Subject: Palletizing robot arm for our end-of-line systems

Hello,

We supply packing and palletizing lines to machine builders, who put our units into their own plants. We need a four-axis palletizing robot arm with a gripper that moves whole layers. We expect to take 200 a year. Our controllers drive four servo axes, and the load must stay level throughout.

The flange must carry 700 kg at a reach of 3320 mm, gripper included. Column and upper arm turn at 76°/s, the elbow at 67°/s and the flange at 168°/s. Layers measure 1200 x 1000 mm, are up to 320 mm high and weigh up to 250 kg. Our layer table pushes them in from one side. Some are open trays, some are loose bottles in film. Pallet centres lie 2.2 m from the column's axis, anywhere round it with no dead sector. Layers are set down on surfaces from 0.6 to 2.2 m above the floor.

What stands on the floor must fit in a 1.4 m square. Without its gripper and whatever it stands on, the arm must travel in one piece on a 3.5-tonne truck. The truck's forks are 150 x 50 mm and open to 1 m between centres. Some customers fit their own tools, so the flange follows ISO 9409-1-200-6-M12.

Plants run 16 hours a day at 0 to 55 °C and are hosed down, so the arm needs IP65. They have 400 V and air at 6 bar. If the power or any single load-carrying aid fails, the arm must not drop.

We aim at a price of about €90,000 without the controller. You are a machine factory with your own machining and welding. Your largest machine takes pieces up to 2 m long, and tooling must pay for itself within the first year's 200.

Regards,
Purchasing, palletizing systems

**Design reasoning**

**How high the shoulder must stand**

The shoulder sits 420 mm ahead of the column's axis and the flange 300 mm ahead of the wrist pivot. That leaves 3320 − 420 − 300 = 2600 mm for two links. I make them equal, 1300 mm each. The upper arm is then about 1780 mm long overall. A 1600 mm upper arm with the same ends would be about 2080 mm, too long for the 2 m machine.

The roller floor's underside lies 630 mm below the tool face, and the wrist pivot 290 mm above it. To set a layer down at 2.2 m, the pivot must rise to 3.12 m, at 1.48 m in front of the shoulder. With the base on the floor, the shoulder is at 0.9 m and the distance is √(1.48² + 2.22²) = 2.67 m. The links can't span that. On a 1750 mm pedestal the shoulder is at 2.65 m, and the distances become 1.55 m for the top surface and 1.86 m for the lowest.

The pedestal is welded from 100 mm square tube with 80 mm braces. Only its top is machined, after welding, which suits the price better than a tall casting. Its feet span 1240 mm.

**Keeping the load level on four motors**

A motor at the wrist pivot would level the load, but it would be a fifth axis. Two parallelograms do it instead: a rear rod from the column to a coupler at the elbow, and a front rod from the coupler to the wrist.

The rods also carry the load's 300 mm offset back to the column, so the shoulder feels the payload as if it hung at the pivot. The front rod's lever shrinks to about 242 mm at both ends of the forearm's slope, from 10° above level to 120° below. Buffered lugs stop the forearm there.

**What the shoulder carries**

The payload asks 700 × 9.81 × 2.6 = 17.9 kNm, and the links bring the total to about 31. The motor gives 60 N m × 233 × 0.9 = 12.6 kNm continuously. Unaided, 16 hours a day would need a motor of about 150 N m.

A counterweight worth 21 kNm at 0.8 m would weigh 2.7 tonnes, and the truck couldn't lift the arm. A gas-loaded hydraulic cylinder does the same work. At 163 bar its 5478 mm² annulus pulls 89 kN, on a lever of 235 mm with the arm level. That is 21 kNm, so about 10 are left for the motor.

If the cylinder loses its gas, the motor's peak of 44 kNm stops the arm, and its 180 N m brake holds 180 × 233 = 41.9 kNm. A pressure switch stops the robot below 90 bar.

**Ratios from the asked speeds**

All motors may run at 3000 rpm.

- A1: 59 × 4 = 236:1, 2990 rpm at 76°/s. It gives 9.6 kNm rated and 28 at peak.
- A2: 233:1, 2950 rpm at 76°/s.
- A3: 233 × 38/33 = 268:1, about 3000 rpm at 67°/s. It gives 11.4 kNm rated and 33 at peak.
- A4: 35 × 3 = 105:1, 2940 rpm at 168°/s. It gives 1.1 kNm rated and 3.2 at peak.

Cycloidal reducers with built-in main bearings also form the joints, so no separate slewing ring is needed at A1, A2 or A4. A2 and A3 share one type of reducer, and A1 and A3 one type of motor, which helps the price. Motors, reducers, bearings, seals and accumulators are bought.

A3 is the tightest. With the forearm level it carries about 12.4 kNm loaded and 8.8 without the layer, from estimated masses. That averages 10.8 as a root mean square, only 5% inside the rating, with acceleration and the motor's loss of torque at 55 °C left out. So it isn't shown to hold. A motor as strong as A2's, with 37/34 teeth instead of 38/33, would give about 13.5 kNm at 2830 rpm. Standing still, the brake takes over.

**Iron near the column, aluminium far out**

Base, column, upper arm, coupler and rods are ductile iron, for stiffness. Forearm and wrist housing are aluminium A356. In iron the same walls would weigh about 2.6 times as much, at the far end where A2 and A3 pay for every kilogram.

All are sand castings. At 200 a year patterns can pay back, where dies of this size couldn't. Welded links would need long seams and stress relief. The process asks for draft, walls thick enough to fill (here 14 mm or more), openings that hold the cores, and at least 3 mm of stock on most milled faces.

The upper arm's critical place is the ring round its shoulder hub, 74 mm thick. When A1 swings the stretched arm at peak torque, I estimate 100 MPa there and 2.5 mm of sideways give at the elbow. Both are still to be tested.

**Running past the end of travel**

A fixed stop would leave A1 a dead sector. A pin under the turning part therefore pushes a sliding dog, and A1 gets 370°.

A run into A1's stop at full speed brings 12 kJ. A folding steel tube takes it at 155 kN over 77 mm. A2's buffers fold at 250 kN on a 332 mm lever, or 83 kNm. With the cylinder's 21 and less the weight's 31, about 73 kNm slow some 7.5 t·m². That is 25 m/s² at the wrist, so parts there must bear about 3.5 times their load's weight. Folded buffers are thrown away, which keeps the stops short.

**Holding open trays and loose bottles**

Suction can't hold an open tray, and side clamps would crush or drop loose bottles. The gripper therefore carries the layer from below, on two curtains of twelve 40 mm rollers. They part in the middle, travel 500 mm each and run up the end faces. One geared motor drives both through chains, pinions and racks.

The layer comes in over a sill. A gate closes behind it, and two air-driven plates centre it. Side plates and beam are mainly laser-cut steel, which needs no dies. The gripper weighs about 420 kg and leaves 280 for the layer.

**Cables through a turning column**

The harness rises through the hollow A1 reducer. Over 860 mm of free length, ±185° is 215° per metre, against the 225 that its thickest member bears. The motor wires run there without jackets for that reason. At A4 a slip ring with an air passage avoids twist altogether. Outside, conduits follow the rear rod and the arms.

**Building it and reaching it later**

Column, A1 reducer and base are screwed together from below, then set on the pedestal's dowels. A2 and the upper arm follow, then the elbow, coupler and bench-built wrist. Next come the rods, and the cylinder, which is fitted empty and charged in place. The gripper goes on next, and the harness last, before the boxes are closed.

Each gearbox has oil plugs, and each axis a gauge for zeroing. Two fork pockets on the column, 940 mm between centres, take the truck's forks.

**Check against the brief**

- 700 kg at 3320 mm: met for A1, A2 and A4. A3 isn't shown: loaded it asks 12.4 kNm of a rated 11.4, so the whole cycle must be worked out, then tested at 16 hours a day.
- Axis speeds: met for A1, A2 and A4, within 3000 rpm. A3 runs right at its motor's limit, to be tested; the 37/34 teeth would give it room.
- Four axes, level load: met.
- Layer of 250 kg: met, 280 kg available.
- Layer of 1200 x 1000 x 320 mm: met, the centring plates open to 1352 mm, the raised gate leaves 335 mm and the parted floor 1010 mm.
- Open trays and loose bottles: carried from below, but setting them down is to be tested.
- Surfaces from 0.6 to 2.2 m: met for pallets, both within the links' travel. The side plates hang 134 mm below the rollers, beside the pallet.
- No dead sector: met, 370°.
- Floor space: met, 1240 mm over the feet and 1293 mm with the cable inlets, which stand out on one side.
- 3.5-tonne truck: the mass is within the rating by estimate. All together weighs 3870 kg; less about 600 for the pedestal and 420 for the gripper, 2850 remain. A truck lifts less when the load's centre lies far out on its forks, so this is to be tested with the arm folded.
- Tool flange, 400 V, 6 bar: met, with six M12 on a 200 mm circle, 400 V motors and air slides rated at 6 bar.
- IP65 and 0 to 55 °C: to be tested. The gripper's chains run open and aren't sealed, so they still need covers against the hose.
- No drop: met for A2 by the figures above, and for A3, whose 110 N m brake holds 29 kNm against 12.4. Every axis has a spring-applied brake.
- 2 m machine: met, the longest casting is about 1780 mm and the welded pedestal 1750 mm.
- Price and tooling payback: not costed. Quotes for patterns, castings and bought units must settle both. Shared motors and reducers, sand castings and the welded pedestal serve them.

The weak spots that stay open are A3's thin margin, the cable twist close to its limit, the sideways give of the upper arm, the gripper's uncovered chains, and buffers that last for one crash. A3 needs the stronger motor unless the worked-out cycle clears it. The cables need a twist test, and more free length if they fail it; the arm needs a thicker hub ring if it gives too much. Whether you will renew buffers after a crash is still to be asked.

design.py (build123d, millimetres) builds the pieces and their assembly, and ends with product, the parts list, where each made piece names the folder of its shop programs. Its other words: bodies: what moves as one, the first standing still; joins: how the copies of a body hold; joints: a tree, each at 0 in the pose drawn; stops: copies that meet at the end of a range; loops: pins that close a linkage; couples: gears, screws, belts and cables; followers: pushed along until they touch; order: each copy with the way it comes from, and how far; show: about six seconds of the product at work; stands: false if it is held, hung or bolted down; mounted: what a wall, door or bench holds; pushed: stays until it is moved on; yearly: how many are made in a year; spec: the ratings, loads, sizes and flows of such a product; drives: what moves each axis; tools: tool points with their payload; unit: two parts of one bought reducer or screw; harnesses: wires and cables with their ends, holds and runs, cut to length; tolerances: datums, sizes and fits that matter, by piece. Part 1 of 6:

FILE: design.py
"""Four-axis palletizing robot, 700 kg payload and 3320 reach, on its pedestal and with a layer gripper."""
import math
from bisect import bisect
from collections import namedtuple
from functools import cache
from itertools import accumulate

from build123d import *


IRON, CAST_ALU, ALU, SHEET_ALU = "ductile iron", "aluminium A356", "aluminium 6061-T6", "aluminium 5052-H32"
MILD, STRUCTURAL, C45, ALLOY = "mild steel S235", "structural steel S355", "steel C45", "alloy steel 42CrMo4"
GEAR_STEEL, SHAFTING, RACE, FKM = "case-hardening steel 16MnCr5", "hardened shaft steel", "bearing steel 100Cr6", "rubber FKM"
EPDM, NBR, FOAM = "rubber EPDM", "rubber NBR", "foam"
ACETAL = "acetal (POM)"

# Links are drawn with X along them, Y up and Z along their hinges, toward the robot's right.
PEDESTAL_H = 1750
SHOULDER = (420, 900)
ARM = 1300
WRIST_OUT, WRIST_DROP = 300, 290
REAR_LEVER, FRONT_LEVER = (-600, 505), (470, 330)
ROD_PLANE = -150
YAW, ARM_RISE, ELBOW_BEND = 150, 24, 100

# Reducers: radii of body, flange, carrier, crank circle and sun; flange thickness; case ends and carrier face from the seat; screws (count, size, circle radius)
Reducer = namedtuple("Reducer", "body flange hub crank sun thick back front face pins case_screws hub_screws ratio")
WAIST = Reducer(305, 360, 258, 165, 70, 50, -70, 170, 190, 60, (24, 20, 333), (15, 20, 228), 59)
JOINT = Reducer(220, 265, 186, 100, 16, 40, -105, 55, 65, 48, (20, 16, 243), (15, 20, 150), 233)
HAND = Reducer(122, 145, 100, 73, 44, 24, -55, 32, 35, 36, (16, 8, 134), (9, 12, 78), 35)
PILOT = 6

# Servomotors: flange square and thickness, length, spigot, shaft, key, the hub on it, screws, socket places; the length that a second brake disc adds; what a stronger stator adds in radius and length
Socket = namedtuple("Socket", "d rise reach")
M23, M40 = Socket(23, 24, 32), Socket(40, 34, 44)
Motor = namedtuple("Motor", "square thick long spigot shaft reach key hub screw circle tip sockets disc wider stack", defaults=(0, 0, 0))
MAIN_MOTOR = Motor(190, 18, 385, 180, 32, 80, 10, 55, 12, 215, 12, ((168, M23), (228, M40)))
SHOULDER_MOTOR = MAIN_MOTOR._replace(long=430, disc=45, wider=5, stack=38)
HAND_MOTOR = Motor(126, 12, 260, 110, 24, 50, 8, 42, 8, 145, 8, ((112, M23), (152, M23)))
SPIGOT_DEEP = 5

# Spur stages: module, teeth of pinion and wheel, face width, the wheel's bore and key, the pinion's direction from the axis
Stage = namedtuple("Stage", "module pinion wheel wide bore key toward")
WAIST_GEARS = Stage(3, 22, 88, 34, 130, 20, 180)
ELBOW_GEARS = Stage(3, 33, 38, 34, 32, 10, 70)
HAND_GEARS = Stage(2, 30, 90, 22, 85, 12, 0)
# The circlip that keeps each wheel on its shoulder: groove, thickness, outside, and the side that it lies on
CIRCLIPS = {WAIST_GEARS: (126, 4, 150, 1), ELBOW_GEARS: (30.3, 1.5, 38, -1), HAND_GEARS: (81.5, 3, 98, -1)}
BACKLASH, GEAR_TAIL = 0.15, 9
ELBOW_END_PLAY = 1  # of the input gear, between its pilot bearing and the carrier

# O-rings: the cord, and a groove that squeezes it by a fifth
CORD, GROOVE_DEEP, GROOVE_WIDE = 3, 2.4, 4.15
BACK_UP = (95.2, 100, 1.4)  # the ring on the dry side of the counterbalance's gland O-ring
FINE = 1.5

# Castings
STOCK = 3
FOOT_R, FOOT_H, BASE_H, ANCHOR_R = 495, 45, 260, 462
DRUM_R, DRUM_FOOT, DRUM_T = 425, 104, 2
BOX_FACE, BOX_H = 445, 185
COLUMN_FOOT = BASE_H + WAIST.face
WAIST_DECK = 555
SHOULDER_FACE, SHOULDER_DECK = 135, -90
ELBOW_FACE, RING_FACE, RING_H, ELBOW_DECK = 85, -45, 48, -150
RING_SCREWS, HUB_SCREWS = (20, 12, 250), (16, 10, 180)
ARM_FLOOR = 45
HAND_FACE, HAND_DECK = -220, -95
FORE_HALF, EAR_IN, EAR_OUT, EAR_R = 133, 135, 180, 88
JOURNAL_SCREWS = (14, 8, 66)

# Rod pivots and their taper roller bearings (bore, outside, width)
EYE_R, TONGUE, FORK_IN, FORK_OUT, FORK_BORE = 62, 35, 42, 72, 50
ROD_BEARING, WRIST_BEARING = (40, 80, 19.75), (100, 140, 25)
ROD_CONE_SHORT, ROD_SHOULDER, WRIST_SHOULDER = 2, 6, 93
ROD_SEAT, WRIST_SEAT = ROD_BEARING[1] - 0.06, WRIST_BEARING[1] - 0.09
JOURNAL_D, SHIM, INNER_SEAL = 110, 1, (100, 120, 10)
CAGE_ROOM = (132, 5)  # the relief behind each wrist bearing's cup
SEAL_TOP = WRIST_SHOULDER - CAGE_ROOM[1]

# Counterbalance
ANCHOR, ANCHOR_FACE, ANCHOR_BACK = (-520, 780), 275, 80
CRANK_R, CRANK_ANGLE, PIN_D, PIN_DEEP = 255, 89, 80, 66
BALANCER_PLANE = 327
# Two rows of cylindrical rollers on the column keep the cylinder upright; the bearing in the rod's eye aligns itself
ANCHOR_BEARING, EYE_BEARING = (60, 95, 46), (60, 130, 46)

# Stops, just past the ends of the ranges. Each buffer is a steel tube with a polyurethane nose: it bears the drive's peak torque unharmed, and folds up in a run at full speed, load and reach, after which it is renewed.
# Diameter, length and wall: A1's takes 12 kJ at 155 kN in 77 mm, A2's 8.3 kJ at 250 kN in 33 mm, A3's 3.4 kJ at 130 kN in 26 mm
WAIST_BUFFER, SHOULDER_BUFFER, ELBOW_BUFFER = (50, 125, 4.5), (60, 55, 4.8), (50, 50, 4)
STOP_R, BUFFER_R, STOP_PAD, STOP_FACE = 352, 332, 214, 150
STOP_D, STOP_DEEP, STOP_OUT = 50, 70, 46
STOP_BLOCK, STOP_POCKET = (60, 120, 80), (82, 120.2, 18)  # each block bears on the ends of a pocket in the upper arm
SHOULDER_STOPS, ELBOW_STOPS = (-34, 144), (147, 353)
# The forearm's slope: a pin on the level coupler stands between two buffered lugs of the forearm, and keeps it off the front rod
SLOPE_R, SLOPE_PIN, SLOPE_FACE, SLOPE_LUGS, LUG_HALF, LUG_DRAFT = 328, 122, -71, ((93, 1), (261, -1)), 29, 1.5
# A1's trailing dog: radius and width of its slot, width of its track; half its length, its travel and that with a folded buffer, in degrees; the shelf that it slides in
DOG_R, DOG_D, DOG_TRACK, DOG_HALF, DOG_TRAVEL, DOG_CRASH, SHELF = 220, 70, 152, 14, 24, 47, (50, 125)
DOG_FOOT, SHELF_R, SHELF_HALF = SHELF[0] - SHELF[1] - 0.4, 120, 82
KEEPER_T, KEEPER_SCREWS = 25, [Pos(0, y) for y in (-30, 30)]

# Zeroing: the pin of each axis's gauge cartridge finds a notch in the next link with A1 and A4 in the middle, the upper arm upright and the forearm level. Radius and angle of each
WAIST_GAUGE, SHOULDER_GAUGE, ELBOW_GAUGE, FLANGE_NOTCH = (296, 208), (226, 270), (226, 255), 13
LONG_GAUGE, SHORT_GAUGE, GAUGE_GAP, NOTCH = 104, 38, 1, (6, 0.2)
# Dowels (diameter, length) that clock the base, the reducers and the gauge holder
BASE_DOWEL, MAIN_DOWEL, HAND_DOWEL, HOLDER_DOWEL = (20, 40), (12, 30), (8, 20), (4, 20)


ON = (Align.CENTER, Align.CENTER, Align.MIN)
FLIP, UP = Rot(180, 0, 0), Rot(-90, 0, 0)
RISING = Plane((0, 0, 0), (0, 1, 0), (0, 0, 1))
PITCH = {3: 0.5, 4: 0.7, 5: 0.8, 6: 1, 8: 1.25, 10: 1.5, 12: 1.75, 16: 2, 20: 2.5, 24: 3}

# A milled seat: the middle of its floor, its diameter and height, and the opening that the casting has there; one that fits has a lead-in.
Seat = namedtuple("Seat", "at d high cored fits", defaults=(0, False))
# Drilled holes: their mouths, size and depth; tapped or not; the counterbore's diameter and depth; the pitch, if it is fine; reamed or not; the countersink's diameter.
Holes = namedtuple("Holes", "at d deep tapped sunk fine reamed cone", defaults=(False, None, None, False, 0))


def polar(r, angle):
    return r * math.cos(math.radians(angle)), r * math.sin(math.radians(angle))


def right(x, y, z):
    return Pos(x, y, z)


def left(x, y, z):
    return Pos(x, y, z) * FLIP


def lift(z):
    return Pos(0, 0, z)


def circle_of(at, count, r, start=0.5):
    return [at * Pos(*polar(r, 360 * (k + start) / count)) for k in range(count)]


def tapped(at, screws, deep):
    count, size, r = screws
    return Holes(circle_of(at, count, r), size, deep, True)


def dowel_holes(places, dowel):
    return Holes(places, dowel[0], dowel[1] / 2 + 2, reamed=True)


def dowel_of(size):
    return HAND_DOWEL if size is HAND else MAIN_DOWEL


def case_dowel(size):
    return Pos(-size.case_screws[2], 0)


def hub_dowel(size):
    return Pos(size.hub_screws[2] * (-1 if size is WAIST else 1), 0)


def ports(places, deep, d=12):
    """The fine thread of a plug or gauge cartridge, and the passage behind it."""
    return Holes(places, 16, 16, True, fine=FINE), Holes(places, d, deep)


def clear(size):
    return {3: 3.4, 4: 4.5, 5: 5.5, 6: 6.6, 8: 9, 10: 11, 12: 13.5, 16: 17.5, 20: 22, 24: 26}[size]


def pinion_at(stage):
    return polar(stage.module * (stage.pinion + stage.wheel) / 2, stage.toward)


def motor_screws(at, motor):
    return circle_of(at, 4, motor.circle / 2)


def outline(*corners):
    """A face through corners (x, y) or (x, y, corner radius)."""
    area = sum(a[0] * b[1] - b[0] * a[1] for a, b in zip(corners, corners[1:] + corners[:1]))
    with BuildSketch() as sketch:
        Polygon(*[c[:2] for c in corners[:: 1 if area > 0 else -1]], align=None)
        for x, y, r in (c for c in corners if len(c) == 3):
            fillet(sketch.vertices().sort_by_distance((x, y, 0))[0], r)
    return sketch.sketch


def oblong(wide, high, r, x=0, y=0):
    return [(x + i * wide / 2, y + j * high / 2, r)[: 3 if r else 2] for i, j in ((-1, -1), (1, -1), (1, 1), (-1, 1))]


def turned(*corners, at=Pos(), mode=Mode.ADD):
    """Revolves the corners (r, z) about the Z of a place."""
    revolve(at * (Plane.XZ * outline(*corners)), Axis(at.position, at.z_axis.direction), mode=mode)


def rod(d, z0, z1, at=(Pos(),), mode=Mode.ADD):
    with Locations(*[place * lift(z0) for place in at]):
        Cylinder(d / 2, z1 - z0, align=ON, mode=mode)


def block(x0, x1, y0, y1, z0, z1, mode=Mode.ADD):
    with Locations((x0, y0, z0)):
        Box(x1 - x0, y1 - y0, z1 - z0, align=Align.MIN, mode=mode)


def bosses(places, d, high):
    """Cast bosses with their draft and stock, under faces that are milled at the places."""
    with Locations(*[place * lift(-high) * Rot(0, 0, 40) for place in places]):
        Cone(d / 2 + min(high / 3, 10), d / 2, high + STOCK, align=ON)


def stop_bosses(places, high, mode=Mode.ADD):
    for at in places:
        turned((0, -high), (47, -high), (42, STOCK), (0, STOCK), at=at * Rot(0, 0, 40), mode=mode)


def stop_cores(places, deep=STOP_DEEP + 4):
    for at in places:
        turned((0, -deep), (STOP_D / 2 - 2 * STOCK, -deep), (STOP_D / 2 - STOCK, STOCK + 1), (0, STOCK + 1), at=at * Rot(0, 0, 40), mode=Mode.SUBTRACT)


def stop_seats(places):
    return [seat for at in places for seat in (Seat(at, 90, STOCK, 40), Seat(at * lift(-STOP_DEEP), STOP_D, STOP_DEEP, 38, True))]


def notch(at):
    d, deep = NOTCH
    turned((0, 0), (d / 2, 0), (d / 2, -deep), (0, -deep - 0.3 * d), at=at, mode=Mode.SUBTRACT)


def cored(d, z0, z1, parting, at):
    """A round core that is drafted from the parting."""
    turned((0, z0), *((d / 2 - abs(z - parting) / 50, z) for z in sorted({z0, min(max(parting, z0), z1), z1})), (0, z1), at=at * Rot(0, 0, 40))


def lead_in(seat):
    return 1 if seat.high > 10 else 0.5


def mill(seats):
    for seat in seats:
        r, lead = seat.d / 2, lead_in(seat)
        turned((0, 0), (r, 0), *([(r, seat.high - lead), (r + lead, seat.high)] if seat.fits else [(r, seat.high)]), (0, seat.high), at=seat.at, mode=Mode.SUBTRACT)


def groove(r, z, back_up=0):
    """The corners of an O-ring's groove in a spigot, from below; a back-up ring lies above the O-ring."""
    low, high = z - GROOVE_WIDE / 2, z + GROOVE_WIDE / 2 + back_up
    return [(r, low), (r - GROOVE_DEEP, low), (r - GROOVE_DEEP, high), (r, high)]


def face_groove(bore, cord, z):
    turned(*oblong(4 * cord / 3, 1.6 * cord, 0, (bore + cord) / 2, z), mode=Mode.SUBTRACT)


def pitch_of(holes):
    return holes.fine or PITCH[holes.d]


def drill(*groups):
    for holes in groups:
        r, deep = holes.d / 2, holes.deep
        tip = [(r, -deep), (0, -deep)]
        if holes.tapped:
            core, drilled = r - pitch_of(holes) / 2, deep + 3 * pitch_of(holes)
            tip = [(r, -deep), (core, -deep), (core, -drilled), (0, -drilled - 0.6 * core)]
        mouth = [(holes.sunk[0] / 2, 0), (holes.sunk[0] / 2, -holes.sunk[1]), (r, -holes.sunk[1])] if holes.sunk else [(holes.cone / 2, 0), (r, r - holes.cone / 2)] if holes.cone else [(r, 0)]
        cutter = Solid.revolve((Plane.XZ * outline((0, 0), *mouth, *tip)).face(), 360, Axis.Z)
        add([place * cutter for place in holes.at], mode=Mode.SUBTRACT)


def section(x, y0, y1, z0, z1, above, below, mid):
    """A cast outline across X, widest at the parting mid and drafted from it; above and below say how full it is (2 an ellipse, 6 nearly square)."""
    y, half, edges = (y0 + y1) / 2, (y1 - y0) / 2, []
    for high, power in ((z1 - mid, above), (z0 - mid, below)):
        lean = min(0.035 * abs(high), 0.6 * half)
        turns = [k * math.pi / 400 for k in range(401)]
        rise = [math.sin(t) ** (2 / power) if 0 < k < 400 else 0 for k, t in enumerate(turns)]
        fine = [(x, y + (half - lean * r) * math.copysign(abs(math.cos(t)) ** (2 / power), math.cos(t)), mid + high * r) for t, r in zip(turns, rise)]
        run = [0, *accumulate(map(math.dist, fine, fine[1:]))]
        spots = [(bisect(run, s) - 1, s) for s in (run[-1] * k / 12 for k in range(1, 12))]
        points = [Vector(fine[0]), *(Vector(fine[i]) + (Vector(fine[i + 1]) - fine[i]) * ((s - run[i]) / (run[i + 1] - run[i])) for i, s in spots), Vector(fine[-1])]
        ways = [Vector(0, -lean, way * high).normalized() * (run[-1] / 12) for way in (1, -1)]
        edges.append(Edge.make_spline(points, ways, parameters=list(range(13)), scale=False))
    return Wire(edges)


def barrel(row, depth):
    """Rows that close an end as a barrel about Z."""
    x, y0, y1, z0, z1, above, below, mid = row
    y, rows = (y0 + y1) / 2, []
    for f in (0.12, 0.2, 0.3, 0.4, 0.5, 0.6, 0.7, 0.8, 0.87, 0.93, 0.97, 0.99, 1):
        fz = 1 - (1 - f) ** 4 * 0.5
        rows.append((x + depth * (1 - math.sqrt(1 - f * f)), y + (y0 - y) * f, y + (y1 - y) * f, mid + (z0 - mid) * fz, mid + (z1 - mid) * fz, above, below, mid))
    return rows


def even(rows, count):
    """Rows at even steps, on curves through the given ones that never overshoot."""
    steps = [math.hypot(b[0] - a[0], max(abs(v - u) for u, v in zip(a[1:5], b[1:5]))) for a, b in zip(rows, rows[1:])]
    rates = [[(v - u) / h for u, v in zip(a, b)] for a, b, h in zip(rows, rows[1:], steps)]
    slopes = [rates[0], *([2 * p * q / (p + q) if p * q > 0 else 0 for p, q in zip(a, b)] for a, b in zip(rates, rates[1:])), rates[-1]]
    out = []
    for i in range(count):
        s, k = i * sum(steps) / (count - 1), 0
        while k < len(steps) - 1 and s > steps[k]:
            s, k = s - steps[k], k + 1
        t, h = s / steps[k], steps[k]
        out.append([(1 + 2 * t) * (1 - t) ** 2 * a + t * (1 - t) ** 2 * h * p + t * t * (3 - 2 * t) * b + t * t * (t - 1) * h * q
                    for a, b, p, q in zip(rows[k], rows[k + 1], slopes[k], slopes[k + 1])])
    return out


def body(rows, wall=0, start=0, end=0, at=Plane.XY):
    """A smooth solid along X through rows (x, y0, y1, z0, z1, above, below, mid); with a wall, the room inside it; start and end close it as barrels of that radius."""
    rows = [(x, y0 + wall, y1 - wall, z0 + wall, z1 - wall, *rest) for x, y0, y1, z0, z1, *rest in rows]
    if start:
        rows = barrel(rows[0], start) + rows[1:]
    if end:
        rows = rows[:-1] + barrel(rows[-1], -end)[::-1]
    return Solid.make_loft([at * section(*row) for row in even(rows, 40 if start or end else 32)])


def upright(rows, wall=0):
    """The same along Y, through rows (y, x0, x1, z0, z1, above, below, mid)."""
    return body([(y, -x1, -x0, *rest) for y, x0, x1, *rest in rows], wall, at=RISING)


def eye(at, r, half, edge=10):
    turned((0, -half - STOCK), (r - half / 30, -half - STOCK, edge), (r, 0), (r - half / 30, half + STOCK, edge), (0, half + STOCK), at=at)


def tongue_seats(x, y):
    """Both faces and both bearing seats of the tongue in a rod's fork."""
    sides = right(x, y, ROD_PLANE), left(x, y, ROD_PLANE)
    return [seat for side in sides for seat in (Seat(side * lift(TONGUE), 2 * EYE_R + 16, 30, 70), Seat(side * lift(ROD_SHOULDER), ROD_SEAT, TONGUE - ROD_SHOULDER, 70, True))]


# Base
BOX_AT = Location(Plane((BOX_FACE, 0, BOX_H), (0, 1, 0), (1, 0, 0)))
BOX_SCREWS = [Pos(x, y) for x in (-95, 95) for y in (-45, 45)]
ANCHORS = circle_of(lift(FOOT_H - STOCK), 8, ANCHOR_R)
BASE_DRAINS, EARTH_STUD, DOG_AT = [Pos(*polar(282, angle)) for angle in (-90, -30, 30, 90)], Pos(70, -62), Pos(-DOG_R, 0, SHELF[1])
BASE_SEATS = [Seat(FLIP, 2 * FOOT_R + 10, STOCK, 800), Seat(lift(BASE_H), 800, STOCK, 604), Seat(lift(BASE_H - 56), 2 * WAIST.body, 56, 604, True),
              *[Seat(at, 54, 45) for at in ANCHORS]]
# The reducer's screws go in from below, where a straight driver reaches them through cored holes in the floor
BASE_SINKS = Holes(circle_of(left(0, 0, BASE_H - 70), WAIST.case_screws[0], WAIST.case_screws[2]), 22, 70, sunk=(34, 20))
BASE_DOWELS = circle_of(Pos(), 2, ANCHOR_R)
BASE_CLAMP = Pos(290, 0, 52)
DRUM_ANGLES, DRUM_SCREW_H = (30, 100, 170), 124
DRUM_SCREWS = {side: [Rot(0, 0, side * angle) * Pos(DRUM_R - DRUM_T, 0, DRUM_SCREW_H) * Rot(0, 90, 0) for angle in DRUM_ANGLES] for side in (-1, 1)}
BASE_HOLES = [Holes(DRUM_SCREWS[-1] + DRUM_SCREWS[1], 6, 13, True), Holes([BASE_CLAMP], 8, 10, True), Holes(ANCHORS, clear(24), FOOT_H), Holes([BOX_AT * at for at in BOX_SCREWS + [EARTH_STUD]], 8, 18, True),
              dowel_holes([at * FLIP for at in BASE_DOWELS], BASE_DOWEL), dowel_holes([lift(BASE_H) * case_dowel(WAIST)], MAIN_DOWEL)]


def dog_arc(half):
    return [polar(-DOG_R, k * half) for k in (-1, 0, 1)]


def dog_way(half, wide):
    with BuildSketch() as slot:
        SlotArc(Edge.make_three_point_arc(*dog_arc(half)), wide)
    return slot.sketch


def dog_end(side):
    """The middle of an end of the dog's shank; X runs along the chord that its buffer lies on."""
    return Rot(0, 0, side * DOG_HALF) * Pos(-DOG_R - 2, 0) * Rot(0, 0, -side * math.degrees(math.acos(WAIST_BUFFER[1] / 2 / DOG_R)))


def squared(face, ends):
    return face - [at * outline(*oblong(80, 120, 0, 40)) for at in ends]


DOG_SHANK = squared(dog_way(DOG_HALF + 6, DOG_D - 0.1), [dog_end(side) for side in (-1, 1)])
DOG_SLOT = squared(dog_way(SHELF_HALF - 6, DOG_D - 2 * STOCK), [Rot(0, 0, side * DOG_TRAVEL) * dog_end(side) * Pos(WAIST_BUFFER[1], 0) for side in (-1, 1)])
DOG_BUFFERS = [Pos(DOG_R, 0, -28) * dog_end(side) * Rot(0, 90, 0) for side in (-1, 1)]


@cache
def base_casting():
    with BuildPart() as base:
        turned((404, -STOCK), (FOOT_R, -STOCK), (FOOT_R - 2, FOOT_H, 4), (440, FOOT_H + 6, 20), (426, DRUM_FOOT - 4, 6), (400, DRUM_FOOT - 2, 10), (385, BASE_H + STOCK, 10),
               (WAIST.body - STOCK, BASE_H + STOCK), (WAIST.body - STOCK, BASE_H - 52), (352, BASE_H - 56, 16), (364, 52, 20), (255, 52, 6), (255, 30, 6), (398, 26, 16))
        extrude(BOX_AT * outline((-118, -160), (118, -160), (112, 70, 20), (-112, 70, 20)), -72)
        for side in DRUM_SCREWS:
            for angle in DRUM_ANGLES:
                revolve(Rot(0, 0, side * angle - 2) * (Plane.XZ * outline((390, 90), (DRUM_R - DRUM_T, 90), (DRUM_R - DRUM_T, DRUM_SCREW_H + 14), (390, DRUM_SCREW_H + 24))), Axis.Z, 4)
        shelf, under, over = Rot(0, 0, 180 - SHELF_HALF), SHELF[0] - STOCK, SHELF[1] + STOCK
        revolve(shelf * (Plane.XZ * outline((SHELF_R, under, 6), (378, under), (378, over), (SHELF_R, over, 6))), Axis.Z, 2 * SHELF_HALF)
        revolve(shelf * (Plane.XZ * outline((200, 10), (310, 10), (308, under, 4), (200, under))), Axis.Z, 2 * SHELF_HALF, mode=Mode.SUBTRACT)
        extrude(DOG_SLOT, over, dir=(0, 0, 1), mode=Mode.SUBTRACT)
        rod(26, 20, 60, BASE_DRAINS, Mode.SUBTRACT)
        rod(40, 60, 180, BASE_SINKS.at, Mode.SUBTRACT)
        rod(110, -90, 10, [BOX_AT * Pos(0, -20)], Mode.SUBTRACT)  # cable way
        extrude(BOX_AT * lift(-32) * outline((-96, -84, 20), (96, -84, 20), (96, 16, 20), (-96, 16, 20)), -80, mode=Mode.SUBTRACT)
    return base.part


def make_base():
    with BuildPart() as base:
        add(base_casting())
        mill(BASE_SEATS)
        extrude(dog_way(DOG_CRASH + DOG_HALF, DOG_D), SHELF[1] + STOCK, dir=(0, 0, 1), mode=Mode.SUBTRACT)
        for z, way in zip(SHELF, (-1, 1)):
            extrude(lift(z) * dog_way(DOG_CRASH, DOG_TRACK), STOCK + 1, dir=(0, 0, way), mode=Mode.SUBTRACT)
        drill(BASE_SINKS, *BASE_HOLES)
    return base.part


# Column
TRUNK = [(452, -415, 345, -338, 128, 5, 2.1, 60), (520, -442, 395, -322, 128, 5, 2.15, 60), (600, -452, 500, -292, 128, 5, 2.3, 60), (700, -462, 622, -254, 128, 5, 2.7, 60),
         (800, -478, 684, -220, 128, 5, 3.2, 60), (900, -474, 704, -196, 128, 5, 3.6, 60), (1010, -440, 680, -168, 128, 5, 3.6, 60)]
POST = [(730, -325, -280, -160, -130, 3, 3, -146), (800, -346, -225, -184, -128, 4, 4, -154), (890, -357, -140, -194, -122, 5, 5, -158), (1010, -351, -128, -194, -121, 5, 5, -158),
        (1160, -337, -130, -193, -120, 5, 5, -156), (1300, -302, -118, -189, -117, 5, 5, -153), (1415, -236, -128, -183, -118, 5, 5, -150)]
WEB = [(-210, 850, 1345, -175, -128, 6, 6, -150), (-90, 870, 1322, -175, -128, 6, 6, -150), (0, 900, 1245, -176, -126, 6, 6, -150), (150, 930, 1150, -178, -120, 6, 6, -148),
       (350, 950, 1075, -174, -108, 6, 6, -140), (520, 930, 1052, -158, -92, 5, 5, -124), (665, 900, 984, -92, -40, 4, 4, -66)]
LUG = [(-530, 702, 858, 34, 250, 5, 5, 142), (-470, 692, 858, 28, 244, 6, 6, 136), (-412, 664, 846, -20, 222, 6, 6, 100)]
RIM = (452, -360, 432, -343, 122, 5, 2.1, 60)
# The A1 motor stands in a closed tub. Its far wall takes the balancer's pull from the lug down to the skirt and on to the shoulder: the wall's plan and its side
TUB_PLAN = [(-452, 30), (-452, 234, 46), (0, 234, 150), (150, 100), (100, 30)]
TUB_SIDE = [(-404, 456, 20), (-446, 520, 60), (-470, 700), (-470, 852), (-415, 852, 80), (-40, 610, 240), (160, 610), (160, 456)]
TOWER = (SHOULDER[0] + REAR_LEVER[0], SHOULDER[1] + REAR_LEVER[1])
COLUMN_WALL, WELL_FLOOR, WELL_FRONT = 20, 506, 88
CABLE_WAY = (-40, 1000)
DRAINS, HOLLOW_DRAIN = [(-361, 10), (-355, 95)], (-270, -185)
WAIST_MOTOR_AT = Pos(pinion_at(WAIST_GEARS)[0], WAIST_DECK, 0) * UP * Rot(0, 0, 180)
SHOULDER_MOTOR_AT = left(*SHOULDER, SHOULDER_DECK) * Rot(0, 0, -90)
SHOULDER_AT = right(*SHOULDER, SHOULDER_FACE)
UNDERSIDE = Pos(0, COLUMN_FOOT, 0) * UP * FLIP
PILLAR_SCREWS = [Pos(*polar(WAIST.hub_screws[2], 120 * k + 12 * j)) for k in range(3) for j in range(-2, 3)]
POCKET_AT, POCKET_SPAN, POCKET_HEEL = (70, 552, 345), 130, 62
POCKET_PADS = [side(POCKET_AT[0] + x, POCKET_AT[1], way * POCKET_AT[2]) for side, way in ((left, -1), (right, 1)) for x in (-POCKET_SPAN, POCKET_SPAN)]
POCKET_HEELS = [Pos(0, -POCKET_HEEL) * at for at in POCKET_PADS]
COLUMN_STOPS = [Pos(*SHOULDER) * right(*polar(STOP_R, angle), STOP_FACE) for angle in SHOULDER_STOPS]
CONVERTER_AT = Location(Plane((-462, 572, 40), (0, 0, 1), (-1, 0, 0)))
CONVERTER_SCREWS = [Pos(x, y) for x in (-62, 62) for y in (-45, 45)]
COLUMN_CLAMPS, WELL_CLAMP = [left(-175, 1180, -200), right(0, 1120, -96), right(-220, 620, 240)], Pos(WELL_FRONT, 840, 80) * Rot(0, -90, 0)
COLUMN_PLUGS = [left(SHOULDER[0], SHOULDER[1] - 155, SHOULDER_DECK), Pos(SHOULDER[0], 1206, 20) * UP, Pos(10, WAIST_DECK, 112) * UP]
SHOULDER_DRAIN = Pos(620, 663, 25) * Rot(0, 90, 0)
COLUMN_GAUGE = UP * Pos(*polar(*WAIST_GAUGE), BASE_H + WAIST.front + GAUGE_GAP + LONG_GAUGE)
COLUMN_SEATS = [Seat(UNDERSIDE * lift(PILOT), 680, STOCK, 390), Seat(UNDERSIDE, 2 * WAIST.hub, PILOT, 390, True),
                Seat(SHOULDER_AT, 608, STOCK, 434), Seat(SHOULDER_AT * lift(-32), 2 * JOINT.body, 32, 434, True),
                Seat(SHOULDER_MOTOR_AT, 250, STOCK, 70), Seat(SHOULDER_MOTOR_AT * lift(-SPIGOT_DEEP), MAIN_MOTOR.spigot, SPIGOT_DEEP, 70, True), Seat(SHOULDER_MOTOR_AT * lift(-30), 80, 25, 70, True),
                Seat(WAIST_MOTOR_AT * lift(-SPIGOT_DEEP), MAIN_MOTOR.spigot, SPIGOT_DEEP, 84, True),
                Seat(UP * lift(WAIST_DECK), 116, STOCK, 90), Seat(UP * lift(WAIST_DECK - 36), 100, 36, 90, True), *tongue_seats(*TOWER),
                Seat(right(*ANCHOR, ANCHOR_FACE), 180, STOCK, 74), Seat(right(*ANCHOR, ANCHOR_FACE - PIN_DEEP), PIN_D, PIN_DEEP, 54, True), Seat(left(*ANCHOR, ANCHOR_BACK), 90, STOCK, 54),
                *[Seat(at, 60, STOCK) for at in POCKET_PADS + POCKET_HEELS], *stop_seats(COLUMN_STOPS), *[Seat(at, 40, STOCK) for at in COLUMN_CLAMPS + [COLUMN_GAUGE] + COLUMN_PLUGS[::2]]]
COLUMN_HOLES = [Holes([UNDERSIDE * at for at in PILLAR_SCREWS], 20, 45, True), tapped(SHOULDER_AT, JOINT.case_screws, 34),
                Holes(motor_screws(SHOULDER_MOTOR_AT, MAIN_MOTOR) + motor_screws(WAIST_MOTOR_AT, MAIN_MOTOR), 12, 21, True),
                Holes(POCKET_PADS, 20, 38, True), Holes(POCKET_HEELS, 16, 34, True), Holes(COLUMN_CLAMPS[:2] + [WELL_CLAMP], 8, 16, True), *ports(COLUMN_PLUGS, 80), *ports([SHOULDER_DRAIN], 185, 14), *ports([COLUMN_GAUGE], 96),
                dowel_holes([UNDERSIDE * hub_dowel(WAIST), SHOULDER_AT * case_dowel(JOINT)], MAIN_DOWEL),
                Holes([CONVERTER_AT * at for at in CONVERTER_SCREWS] + COLUMN_CLAMPS[2:], 6, 14, True)]


def column_well(grown):
    rim = outline((-400 - grown, -127 - grown, 110 + grown), (WELL_FRONT + grown, -127 - grown, 40 + grown), (WELL_FRONT + grown, 112 + grown, 40), (-10, 200 + grown, 120), (-400 - grown, 200 + grown, 60))
    well = Solid.extrude((Plane.XZ.offset(grown - WELL_FLOOR) * rim).face(), (0, 600, 0))
    return well if grown else well.fillet(24, well.edges().group_by(Axis.Y)[0])


def motor_pocket(grown, floor):
    rim = outline((20 - 2 * grown, 955, 14), (330, 1030 + grown, 300), (520, 1030 + grown, 120), (668 + grown, 960 + grown, 34), (520 + grown, 690 - grown, 170), (310, 690 - grown, 210))
    return Solid.extrude((lift(SHOULDER_DECK - STOCK + floor) * rim).face(), (0, 0, -280))


def waist_deck(mode):
    under = COLUMN_FOOT - PILOT - STOCK
    turned((0, under), (326, under), (324, 496, 14), (232, 512, 16), (214, WAIST_DECK + STOCK, 20), (0, WAIST_DECK + STOCK), at=UP, mode=mode)


def column_room():
    """The cored hollow of the side wall and of the saddle under the shoulder"""
    with BuildPart() as room:
        add(upright([(y, x0, x1 - 18, *rest) for y, x0, x1, *rest in [(WELL_FLOOR + 2, *TRUNK[1][1:]), *TRUNK[2:-1], (940, *TRUNK[-2][1:])]], COLUMN_WALL + 4))
        extrude(outline((-600, 400), (-290, 400), (-290, 822), (60, 945), (60, 1100), (-600, 1100)), 400, both=True, mode=Mode.SUBTRACT)
        block(500, 800, 400, 1000, -400, 200, Mode.SUBTRACT)
        add(column_well(COLUMN_WALL), mode=Mode.SUBTRACT)
        waist_deck(Mode.SUBTRACT)  # shuts in A1's oil and covers the ends of the pillar screws' holes
        add(motor_pocket(COLUMN_WALL, 36), mode=Mode.SUBTRACT)
        turned((0, -132), (168, -132, 60), (276, -40, 100), (276, 200), (0, 200), at=Pos(*SHOULDER), mode=Mode.SUBTRACT)
    return room.solids().sort_by(SortBy.VOLUME)[-1]


def shoulder_room():
    with BuildPart() as room:
        turned((0, -108), (166, -108, 40), (244, -30, 70), (244, 50), (228, 70), (228, SHOULDER_FACE - 36), (JOINT.body - STOCK, SHOULDER_FACE - 28), (JOINT.body - STOCK, 150), (0, 150), at=Pos(*SHOULDER))
        add(motor_pocket(COLUMN_WALL, 36), mode=Mode.SUBTRACT)
        rod(70, -140, 0, [Pos(*SHOULDER)])
    return room.part


@cache
def column_casting():
    face = SHOULDER_FACE + STOCK
    with BuildPart() as tub:
        extrude(Plane.XZ * outline(*TUB_PLAN), -900)
        extrude(outline(*TUB_SIDE), 300, mode=Mode.INTERSECT)
    with BuildPart() as column:
        add(upright(TRUNK))
        extrude(outline((-600, 862), (-300, 850, 200), (0, 955, 300), (400, 1000), (800, 990), (800, 1100), (-600, 1100)), 400, both=True, mode=Mode.SUBTRACT)
        add(tub.part)
        extrude(Face(RISING * section(*RIM)), 18, dir=(0, 1, 0))
        add(column_well(0), mode=Mode.SUBTRACT)
        block(40, WELL_FRONT - 5, 616, 1100, 100, 140, Mode.SUBTRACT)
        waist_deck(Mode.ADD)
        extrude(WAIST_MOTOR_AT * lift(STOCK) * outline(*oblong(194, 194, 32)), -60)
        turned((0, -128), (170, -128, 60), (296, -30, 110), (302, face, 6), (0, face), at=Pos(*SHOULDER))
        add(upright(POST))
        add(body(WEB))
        eye(Pos(*TOWER, ROD_PLANE), EYE_R, TONGUE)
        extrude(lift(-182) * outline((-322, 885, 12), (-165, 935, 20), (-205, 1120), (-205, 1300, 14), (-275, 1300, 24), (-308, 1150, 400)), -30, mode=Mode.SUBTRACT)
        add(motor_pocket(0, 0), mode=Mode.SUBTRACT)
        # the balancer's lug
        add(body(LUG))
        turned((0, 20), (84, 20, 12), (86, ANCHOR_FACE + STOCK, 8), (0, ANCHOR_FACE + STOCK), at=Pos(*ANCHOR))
        extrude(lift(70) * outline((-505, 704), (-462, 688, 36), (-448, 620), (-430, 620), (-430, 720), (-505, 720)), 116, dir=(0, 0, 1))
        turned((0, 10), (96, 10, 60), (96, 196, 36), (0, 196), at=Pos(-326, 742), mode=Mode.SUBTRACT)  # evens out the wall behind the lug
        turned((0, -60), (58, -60), (54, ANCHOR_BACK - STOCK), (27, ANCHOR_BACK - STOCK), (27, 98), (54, 104, 16), (54, 188, 16), (27, 194),
               (27, ANCHOR_FACE - PIN_DEEP + STOCK), (37, ANCHOR_FACE - PIN_DEEP + STOCK), (37, 300), (0, 300), at=Pos(*ANCHOR), mode=Mode.SUBTRACT)
        for at in POCKET_PADS:
            way = at.z_axis.direction
            extrude(Pos(at.position - way * 2) * outline((-33, -92), (33, -92), (32, 32, 30), (-32, 32, 30)), 70 if at.position.X < 0 else 112, dir=-way)
        bosses(POCKET_PADS + POCKET_HEELS, 52, 8)
        for at, angle in zip(COLUMN_STOPS, SHOULDER_STOPS):
            ear = at * Rot(0, 0, angle) * lift(SHOULDER_FACE - STOP_FACE - 2)
            extrude(ear * outline((-80, -92), (50, -44, 42), (50, 44, 42), (-80, 92)), -52)
            for side in (-1, 1):
                extrude(ear * lift(-50) * outline((-80, side * 88), (0, side * 56), (0, side * 38), (-80, side * 70)), 34, dir=(0, 0, -1))
        stop_bosses(COLUMN_STOPS, 80)
        stop_cores(COLUMN_STOPS)
        extrude(CONVERTER_AT * outline((-80, -62, 16), (80, -62, 16), (80, 62, 16), (-80, 62, 16)), -50)
        bosses(COLUMN_CLAMPS[::2], 30, 22)
        bosses(COLUMN_CLAMPS[1:2], 30, 38)
        bosses([COLUMN_PLUGS[1] * lift(-STOCK)], 34, 20)
        bosses([SHOULDER_DRAIN * lift(-STOCK)], 30, 72)
        bosses([COLUMN_GAUGE], 30, 40)
        turned((0, -7), (19, -7, 3), (25, 10), (0, 10), at=Pos(SHOULDER[0], 1108, -97) * Rot(-141, 0, 0), mode=Mode.SUBTRACT)
        # gear rooms
        add(shoulder_room(), mode=Mode.SUBTRACT)
        turned((0, 430), (198, 430), (194, 520, 12), (84, 520), (80, 524), (45, 524), (45, 600), (0, 600), at=UP, mode=Mode.SUBTRACT)
        turned((0, -90), (52, -90, 6), (52, -35, 6), (42, -35), (42, 10), (0, 10), at=WAIST_MOTOR_AT, mode=Mode.SUBTRACT)  # the pinion's pocket ends above the O-ring's land
        add(column_room(), mode=Mode.SUBTRACT)
        rod(96, -340, -200, [Pos(-10, 655)], Mode.SUBTRACT)
        rod(70, 60, 140, [Pos(200, 615)], Mode.SUBTRACT)
        rod(50, -COLUMN_WALL - 3, 3, [Pos(-160, 670, -127), Pos(-40, 760, -127), Pos(WELL_FRONT, 670, 0) * Rot(0, -90, 0)], Mode.SUBTRACT)  # prints that hold the hollow's core from the well
        rod(100, -210, -90, [Pos(*CABLE_WAY)], Mode.SUBTRACT)
        rod(70, -220, -90, [Pos(*TOWER)], Mode.SUBTRACT)
        rod(26, 430, 530, [Pos(x, 0, z) * UP for x, z in (*DRAINS, HOLLOW_DRAIN)], Mode.SUBTRACT)
    return column.part


def make_column():
    with BuildPart() as column:
        add(column_casting())
        mill(COLUMN_SEATS)
        extrude(WAIST_MOTOR_AT * outline(*oblong(196, 196, 10)), STOCK, mode=Mode.SUBTRACT)
        drill(*COLUMN_HOLES)
    return column.part


# Upper arm
ARM_PARTING, ARM_WALL = 255, 20
ARM_BOWL, ARM_RING = 186, 202  # the bowls' radius, and the near face of the ring round the shoulder's hub, which bears the arm's side swing
UPPER_ARM = [(x, y0, y1, z0, z1, 5, 5, ARM_PARTING) for x, y0, y1, z0, z1 in (
    (-255, -255, 255, ARM_RING, 276), (75, -242, 262, ARM_RING, 282), (190, -214, 260, ARM_RING + 4, 360), (340, -188, 246, 220, 422), (680, -152, 220, 222, 432),
    (1000, -162, 218, 222, 428), (1160, -200, 224, 220, 422), (ARM + 226, -226, 226, 220, 418))]
ARM_HUBS = [SHOULDER_FACE + JOINT.face, ELBOW_FACE + JOINT.face]
ARM_ENDS = [Pos(0, 0, ARM_HUBS[0]), Pos(ARM, 0, ARM_HUBS[1])]
CRANK = polar(CRANK_R, CRANK_ANGLE)
ARM_STOPS = [left(BUFFER_R, 0, STOP_PAD), left(ARM - BUFFER_R, 0, STOP_PAD)]
STOP_SCREWS = [Pos(0, y) for y in (-22, 22)]
ARM_CLAMPS = [right(450, 60, 436), right(880, 10, 438)]
ARM_GAUGE = right(*polar(*SHOULDER_GAUGE), SHOULDER_FACE + JOINT.thick + GAUGE_GAP + LONG_GAUGE)
ARM_SEATS = [*[seat for at in ARM_ENDS for seat in (Seat(at * FLIP * lift(PILOT), 440, STOCK, 240), Seat(at * FLIP, 2 * JOINT.hub, PILOT, 240, True), Seat(at * lift(ARM_FLOOR), 336, STOCK, 256))],
             Seat(right(*CRANK, ANCHOR_FACE), 180, 24, 70), Seat(right(*CRANK, ANCHOR_FACE - PIN_DEEP), PIN_D, PIN_DEEP, 50, True), Seat(left(*CRANK, 203), 90, STOCK + 1, 50),
             *[Seat(at, 172, STOCK) for at in ARM_STOPS], *[Seat(at, 64, STOCK) for at in ARM_CLAMPS], Seat(ARM_GAUGE, 40, STOCK)]
ARM_HOLES = [Holes([hole for at in ARM_ENDS for hole in circle_of(at * FLIP, JOINT.hub_screws[0], JOINT.hub_screws[2])], 22, ARM_FLOOR),
             Holes([at * lift(-STOP_POCKET[2]) * screw for at in ARM_STOPS for screw in STOP_SCREWS], 16, 34, True), Holes(ARM_CLAMPS, 8, 16, True), *ports([ARM_GAUGE], 80),
             dowel_holes([at * FLIP * hub_dowel(JOINT) for at in ARM_ENDS], MAIN_DOWEL)]


def crank_boss(mode):
    turned((0, 200), (74, 200, 10), (77, ARM_PARTING), (76, ANCHOR_FACE + STOCK, 6), (0, ANCHOR_FACE + STOCK), at=Pos(*CRANK), mode=mode)


@cache
def upper_arm_skin():
    with BuildPart() as arm:
        add(body(UPPER_ARM, start=255, end=226))
        for at, hub in zip(ARM_ENDS, ARM_HUBS):
            turned((0, -PILOT - STOCK), (208, -PILOT - STOCK, 4), (214, ARM_PARTING - hub + 4), (0, ARM_PARTING - hub + 4), at=at)
            turned((0, -PILOT - STOCK), (121, -PILOT - STOCK), (116, 10, 6), (0, 10), at=at, mode=Mode.SUBTRACT)
        crank_boss(Mode.ADD)
        bosses([ARM_GAUGE], 30, 14)
        bosses(ARM_STOPS, 160, 20)
        bosses(ARM_CLAMPS, 56, 20)
    return arm.part


@cache
def upper_arm_room():
    with BuildPart() as room:
        add(body([(120, -222, 250, 220, 290, 4, 4, 255), (200, -208, 254, 220, 352, 5, 5, 262), *[(*row[:7], 270) for row in UPPER_ARM[3:6]], (1210, -190, 205, 222, 412, 4, 4, 270)], ARM_WALL))
        # The shoulder hub's floor runs on under all its screws and tapers out into the wall
        turned((0, 0), (280, 0), (280, ARM_FLOOR - 7), (220, ARM_FLOOR + STOCK), (0, ARM_FLOOR + STOCK), at=ARM_ENDS[0] * Rot(0, 0, 140), mode=Mode.SUBTRACT)
        for at in ARM_ENDS:
            turned((0, -60), (97, -60), (100, 10), (100, ARM_FLOOR - 9), (124, ARM_FLOOR - 9), (130, ARM_FLOOR + STOCK), (ARM_BOWL, ARM_FLOOR + STOCK, 10), (ARM_BOWL - 5, 300), (0, 300), at=at * Rot(0, 0, 140))
        cored(74, 180, 270, ARM_PARTING, Pos(484, 30))
        for at in ARM_STOPS:  # metal behind the stop blocks' pockets
            extrude(at * outline(*oblong(124, 170, 40)), -54, taper=12, mode=Mode.SUBTRACT)
        crank_boss(Mode.SUBTRACT)
        cored(54, 170, 230, ARM_PARTING, Pos(*CRANK))
        cored(PIN_D - 2 * STOCK, ANCHOR_FACE - PIN_DEEP + STOCK, 320, ARM_PARTING, Pos(*CRANK))
    return room.part


def make_upper_arm():
    with BuildPart() as arm:
        add(upper_arm_skin())
        add(upper_arm_room(), mode=Mode.SUBTRACT)
        mill(ARM_SEATS)
        for at in ARM_STOPS:
            extrude(at * outline(*oblong(*STOP_POCKET[:2], 10)), -STOP_POCKET[2], mode=Mode.SUBTRACT)
        drill(*ARM_HOLES)
    return arm.part


# Forearm
FORE_PARTING, FORE_WALL = 20, 20
# The edge that the front rod's fork comes near is rounder than the others
FOREARM = [(x, y0, y1, z0, z1, 5.5, 4 if 400 < x < 700 else 5.5, FORE_PARTING) for x, y0, y1, z0, z1 in (
    (60, -266, 268, -34, 74), (200, -212, 262, -40, 80), (300, -170, 244, -66, 102), (420, -130, 206, -102, 121), (600, -92, 162, -121, 125),
    (850, -70, 126, -124, 124), (1100, -70, 94, -124, 124), (ARM + 10, -78, 78, -124, 124))]
ELBOW_AT, RING_AT = right(0, 0, ELBOW_FACE), left(0, 0, RING_FACE)
FORE_STOPS = [right(*polar(STOP_R, angle), STOP_FACE) for angle in ELBOW_STOPS]
FORE_CLAMPS = [left(430, 55, -116), left(1000, 25, -134), right(600, 20, 134), right(980, 15, 134)]
FORE_PLUGS = [Rot(0, 0, angle) * Pos(0, 294, FORE_PARTING) * UP for angle in (30, 120)]
SLOPE_BUFFERS = [Rot(0, 0, angle) * Pos(SLOPE_R, side * LUG_HALF, FORE_PARTING) * Rot(-side * (90 + LUG_DRAFT), 0, 0) * Pos(0, side * 60) for angle, side in SLOPE_LUGS]
NIPPLES = [Pos(ARM, 0, z) * Rot(0, 0, 170) * Pos(0, EAR_R - 1) * UP for z in (-117, 117)]
RING_DOWEL = Pos(RING_SCREWS[2], 0)
FORE_SEATS = [Seat(ELBOW_AT, 580, 20, 434), Seat(ELBOW_AT * lift(-36), 2 * JOINT.body, 36, 430, True), Seat(RING_AT, 580, 22, 434), Seat(RING_AT * lift(-4), 2 * JOINT.body, 4, 430, True),
              *[seat for side in (right(ARM, 0, 0), left(ARM, 0, 0)) for seat in (Seat(side * lift(FORE_HALF), 190, STOCK, 128), Seat(side * lift(WRIST_SHOULDER), WRIST_SEAT, FORE_HALF - WRIST_SHOULDER, 104, True),
                                                                                Seat(side * lift(SEAL_TOP), *CAGE_ROOM, 104), Seat(side * lift(SEAL_TOP - INNER_SEAL[2]), *INNER_SEAL[1:], 104, True))],
              *stop_seats(FORE_STOPS), *[Seat(at, 40, STOCK) for at in FORE_CLAMPS]]
FORE_HOLES = [tapped(ELBOW_AT, JOINT.case_screws, 34), tapped(RING_AT, RING_SCREWS, 28), Holes(FORE_CLAMPS, 8, 16, True), Holes(SLOPE_BUFFERS, 10, 18, True), *ports(FORE_PLUGS, 54),
              Holes(NIPPLES, 6, 8, True), Holes(NIPPLES, 3, 19), dowel_holes([ELBOW_AT * case_dowel(JOINT), RING_AT * RING_DOWEL], MAIN_DOWEL)]

@cache
def forearm_skin():
    with BuildPart() as arm:
        add(body(FOREARM))
        turned((0, RING_FACE - STOCK), (283, RING_FACE - STOCK, 6), (286, FORE_PARTING), (283, ELBOW_FACE + STOCK, 6), (0, ELBOW_FACE + STOCK), at=Rot(0, 0, 180))
        turned((0, -FORE_HALF - STOCK), (EAR_R - 2, -FORE_HALF - STOCK, 4), (EAR_R + 2, FORE_PARTING), (EAR_R - 2, FORE_HALF + STOCK, 4), (0, FORE_HALF + STOCK), at=Pos(ARM, 0))
        with Locations(Rot(0, 0, ELBOW_STOPS[0])):
            add(body([(270, -64, 64, -10, 82, 5, 4, FORE_PARTING), (318, -53, 53, -4, 120, 6, 4, FORE_PARTING), (STOP_R + 52, -51, 51, 0, 128, 8, 4, FORE_PARTING)], end=50))
        for angle, _ in SLOPE_LUGS:
            for corners, z in ((oblong(70, 2 * LUG_HALF, 8, SLOPE_R), -68), (oblong(46, 2 * LUG_HALF - 2, 8, 285), -40)):
                for end in (z, 50):
                    extrude(Rot(0, 0, angle) * lift(FORE_PARTING) * outline(*corners), end - FORE_PARTING, taper=LUG_DRAFT)
        stop_bosses(FORE_STOPS, 84)
        stop_cores(FORE_STOPS)
        bosses(FORE_CLAMPS + [at * lift(-STOCK) for at in FORE_PLUGS], 30, 20)
    return arm.part


@cache
def forearm_room():
    with BuildPart() as room:
        add(body([(130, -236, 262, -30, 70, 5, 5, FORE_PARTING), *FOREARM[1:7], (ARM - 20, -66, 66, -96, 96, 5, 5, FORE_PARTING)], FORE_WALL))
        rod(548, -100, 100, mode=Mode.SUBTRACT)
        # the stop's boss and the rib that ties it to the far wall; the seats of the inner seals
        stop_bosses(FORE_STOPS[1:], 88, Mode.SUBTRACT)
        extrude(FORE_STOPS[1] * outline(*oblong(FORE_WALL, 240, 8, 0, -50)), -260, mode=Mode.SUBTRACT)
        rod(156, 67, 130, [right(ARM, 0, 0), left(ARM, 0, 0)], Mode.SUBTRACT)
        turned((0, -170), (63, -170), (65, -96), (52, -96), (52, 96), (65, 96), (63, 170), (0, 170), at=Pos(ARM, 0))
        cored(80, 70, 160, FORE_PARTING, Pos(470, 90))  # core print
        cored(44, -40, 58, FORE_PARTING, Pos(*polar(314, ELBOW_STOPS[0])))
        turned((0, -90), (215.5, -90), (217, -35), (196, -35), (196, -24), (229, -24, 6), (229, -6), (246, 4, 8), (246, 32, 8), (226, ELBOW_FACE - 42), (217, ELBOW_FACE - 30), (215.5, 130), (0, 130), at=Rot(0, 0, 180))
    return room.part


def make_forearm():
    with BuildPart() as arm:
        add(forearm_skin())
        add(forearm_room(), mode=Mode.SUBTRACT)
        mill(FORE_SEATS)
        drill(*FORE_HOLES)
    return arm.part


# Coupler
COUPLER = [(x, y0, y1, ROD_PLANE - near, ROD_PLANE + far, 6, 6, ROD_PLANE) for x, y0, y1, near, far in (
    (-610, 452, 560, 26, 26), (-500, 408, 572, 36, 34), (-350, 305, 565, 56, 50), (-200, 150, 536, 62, 53), (-70, 50, 500, 62, 53),
    (70, 70, 460, 60, 53), (200, 178, 428, 54, 50), (330, 245, 404, 44, 42), (480, 278, 384, 26, 26))]
COUPLER_WALL = 14
HUB_AT = right(0, 0, RING_FACE - RING_H)
ELBOW_MOTOR_AT = left(*pinion_at(ELBOW_GEARS), ELBOW_DECK) * Rot(0, 0, -ELBOW_GEARS.toward)
HUB_HOLES = [Pos(*polar(HUB_SCREWS[2], -ELBOW_GEARS.toward + 360 * k / HUB_SCREWS[0])) for k in range(2, HUB_SCREWS[0] - 1)]  # none under the motor
COUPLER_CLAMPS = [left(-215, 495, -212), left(60, 375, -214)]
COUPLER_STOP = right(*polar(SLOPE_R, SLOPE_PIN), SLOPE_FACE)
COUPLER_GAUGE = left(*polar(*ELBOW_GAUGE), RING_FACE - RING_H + 6 - GAUGE_GAP - SHORT_GAUGE)
COUPLER_SEATS = [Seat(HUB_AT, 410, STOCK, 326), Seat(HUB_AT * lift(-4), 336, 4, 326, True), Seat(HUB_AT * lift(-20), 136, 8), Seat(HUB_AT * lift(-35), 52, 15, 0, True), Seat(HUB_AT * lift(-38), 44, 3),
                 Seat(ELBOW_MOTOR_AT, 250, STOCK, 112), Seat(ELBOW_MOTOR_AT * lift(-SPIGOT_DEEP), MAIN_MOTOR.spigot, SPIGOT_DEEP, 112, True),
                 *tongue_seats(*REAR_LEVER), *tongue_seats(*FRONT_LEVER), *[Seat(at, 40, STOCK + 8) for at in COUPLER_CLAMPS], *stop_seats([COUPLER_STOP]), Seat(COUPLER_GAUGE, 40, STOCK)]
COUPLER_SINKS = Holes([left(0, 0, ELBOW_DECK - STOCK) * at for at in HUB_HOLES], 11, 60, sunk=(18, 20))
COUPLER_HOLES = [Holes(motor_screws(ELBOW_MOTOR_AT, MAIN_MOTOR), 12, 22, True), Holes(COUPLER_CLAMPS, 8, 11, True), *ports([COUPLER_GAUGE], 34)]


@cache
def coupler_casting():
    deck = ELBOW_DECK - STOCK
    with BuildPart() as room:
        add(body(COUPLER, COUPLER_WALL))
        block(-515, 400, 0, 600, -300, 0, Mode.INTERSECT)
        rod(440, -300, 0, [Rot(0, 0, -90)], Mode.SUBTRACT)
        rod(344, -300, 0, [Pos(*pinion_at(ELBOW_GEARS)) * Rot(0, 0, -90)], Mode.SUBTRACT)
    with BuildPart() as coupler:
        add(body(COUPLER))
        turned((0, deck), (194, deck, 3), (197, RING_FACE - RING_H + STOCK), (0, RING_FACE - RING_H + STOCK), at=Rot(0, 0, -90))
        for lever in (REAR_LEVER, FRONT_LEVER):
            eye(Pos(*lever, ROD_PLANE) * Rot(0, 0, 90), EYE_R, TONGUE)
        turned((0, deck), (192, deck), (206, -230), (0, -230), at=Rot(0, 0, -90), mode=Mode.SUBTRACT)
        turned((0, deck), (136, deck, 8), (162, -230), (0, -230), at=Pos(*pinion_at(ELBOW_GEARS)) * Rot(0, 0, -90), mode=Mode.SUBTRACT)
        add(room.part, mode=Mode.SUBTRACT)
        with BuildSketch(Plane.XY.offset(ROD_PLANE - 8)):
            with Locations((-300, 425)):
                Ellipse(118, 48, rotation=-22)
            with Locations((190, 330)):
                Ellipse(92, 50, rotation=5)
        extrude(amount=-80, mode=Mode.SUBTRACT)
        with BuildSketch(Plane.XY.offset(ROD_PLANE + 8)):
            with Locations((215, 322)):
                Ellipse(66, 44)
            with Locations((-70, 345)):
                Ellipse(50, 30, rotation=-10)
        extrude(amount=70, mode=Mode.SUBTRACT)
        for angle in (205, 250, 295):
            extrude(Rot(0, 0, angle) * lift(deck + 8) * outline((72, -17, 12), (158, -48, 18), (158, 48, 18), (72, 17, 12)), -20, mode=Mode.SUBTRACT)
        rod(56, 400, 540, [Pos(-40, 0, ROD_PLANE) * UP], Mode.SUBTRACT)
        bosses(COUPLER_CLAMPS, 30, 22)
        stop_bosses([COUPLER_STOP], 130)
        stop_cores([COUPLER_STOP], 122)
        extrude(COUPLER_GAUGE * Rot(0, 0, -ELBOW_GAUGE[1]) * lift(-2) * outline((-40, -30), (21, -19, 17), (21, 19, 17), (-40, 30)), -26)
        bosses([COUPLER_GAUGE], 28, 6)
        turned((0, -106), (163, -106, 6), (165, -80), (0, -80), at=Rot(0, 0, -90), mode=Mode.SUBTRACT)
        rod(112, -170, -80, [Pos(*pinion_at(ELBOW_GEARS))], Mode.SUBTRACT)
        rod(70, -220, -80, [Pos(*REAR_LEVER), Pos(*FRONT_LEVER)], Mode.SUBTRACT)
    return coupler.part


def make_coupler():
    with BuildPart() as coupler:
        add(coupler_casting())
        mill(COUPLER_SEATS)
        drill(COUPLER_SINKS, *COUPLER_HOLES)
    return coupler.part


# Levelling rods: rows (x, y0, y1, half width, fullness) up to the middle, and the depth of each fork
REAR_ROD = [(-10, -54, 56, 69, 6), (90, -48, 66, 69, 6), (165, -38, 72, 60, 5), (250, -29, 74, 35, 4), (400, -22, 76, 31, 4), (ARM / 2, -18, 78, 30, 4)]
FRONT_ROD = [(-10, -55, 55, 69, 6), (90, -50, 50, 69, 5), (190, -38, 38, 60, 4), (290, -29, 29, 34, 3), (400, -26, 26, 26, 2.4), (ARM / 2, -25, 25, 25, 2.2)]
REAR_FORK, FRONT_FORK = 195, 205
ROD_CLAMPS = [left(x, y, -z) for x, y, z in ((270, 24, 46), (ARM / 2, 30, 40), (ARM - 270, 24, 46))]
ROD_SEATS = [seat for x in (0, ARM) for side in (right(x, 0, 0), left(x, 0, 0)) for seat in (Seat(side * lift(FORK_OUT), 2 * EYE_R + 6, STOCK, 44), Seat(side * lift(FORK_IN - 2), FORK_BORE, FORK_OUT - FORK_IN + 2, 44, True))]
REAR_ROD_SEATS, REAR_ROD_HOLES = ROD_SEATS + [Seat(at, 40, STOCK) for at in ROD_CLAMPS], [Holes(ROD_CLAMPS, 8, 16, True)]
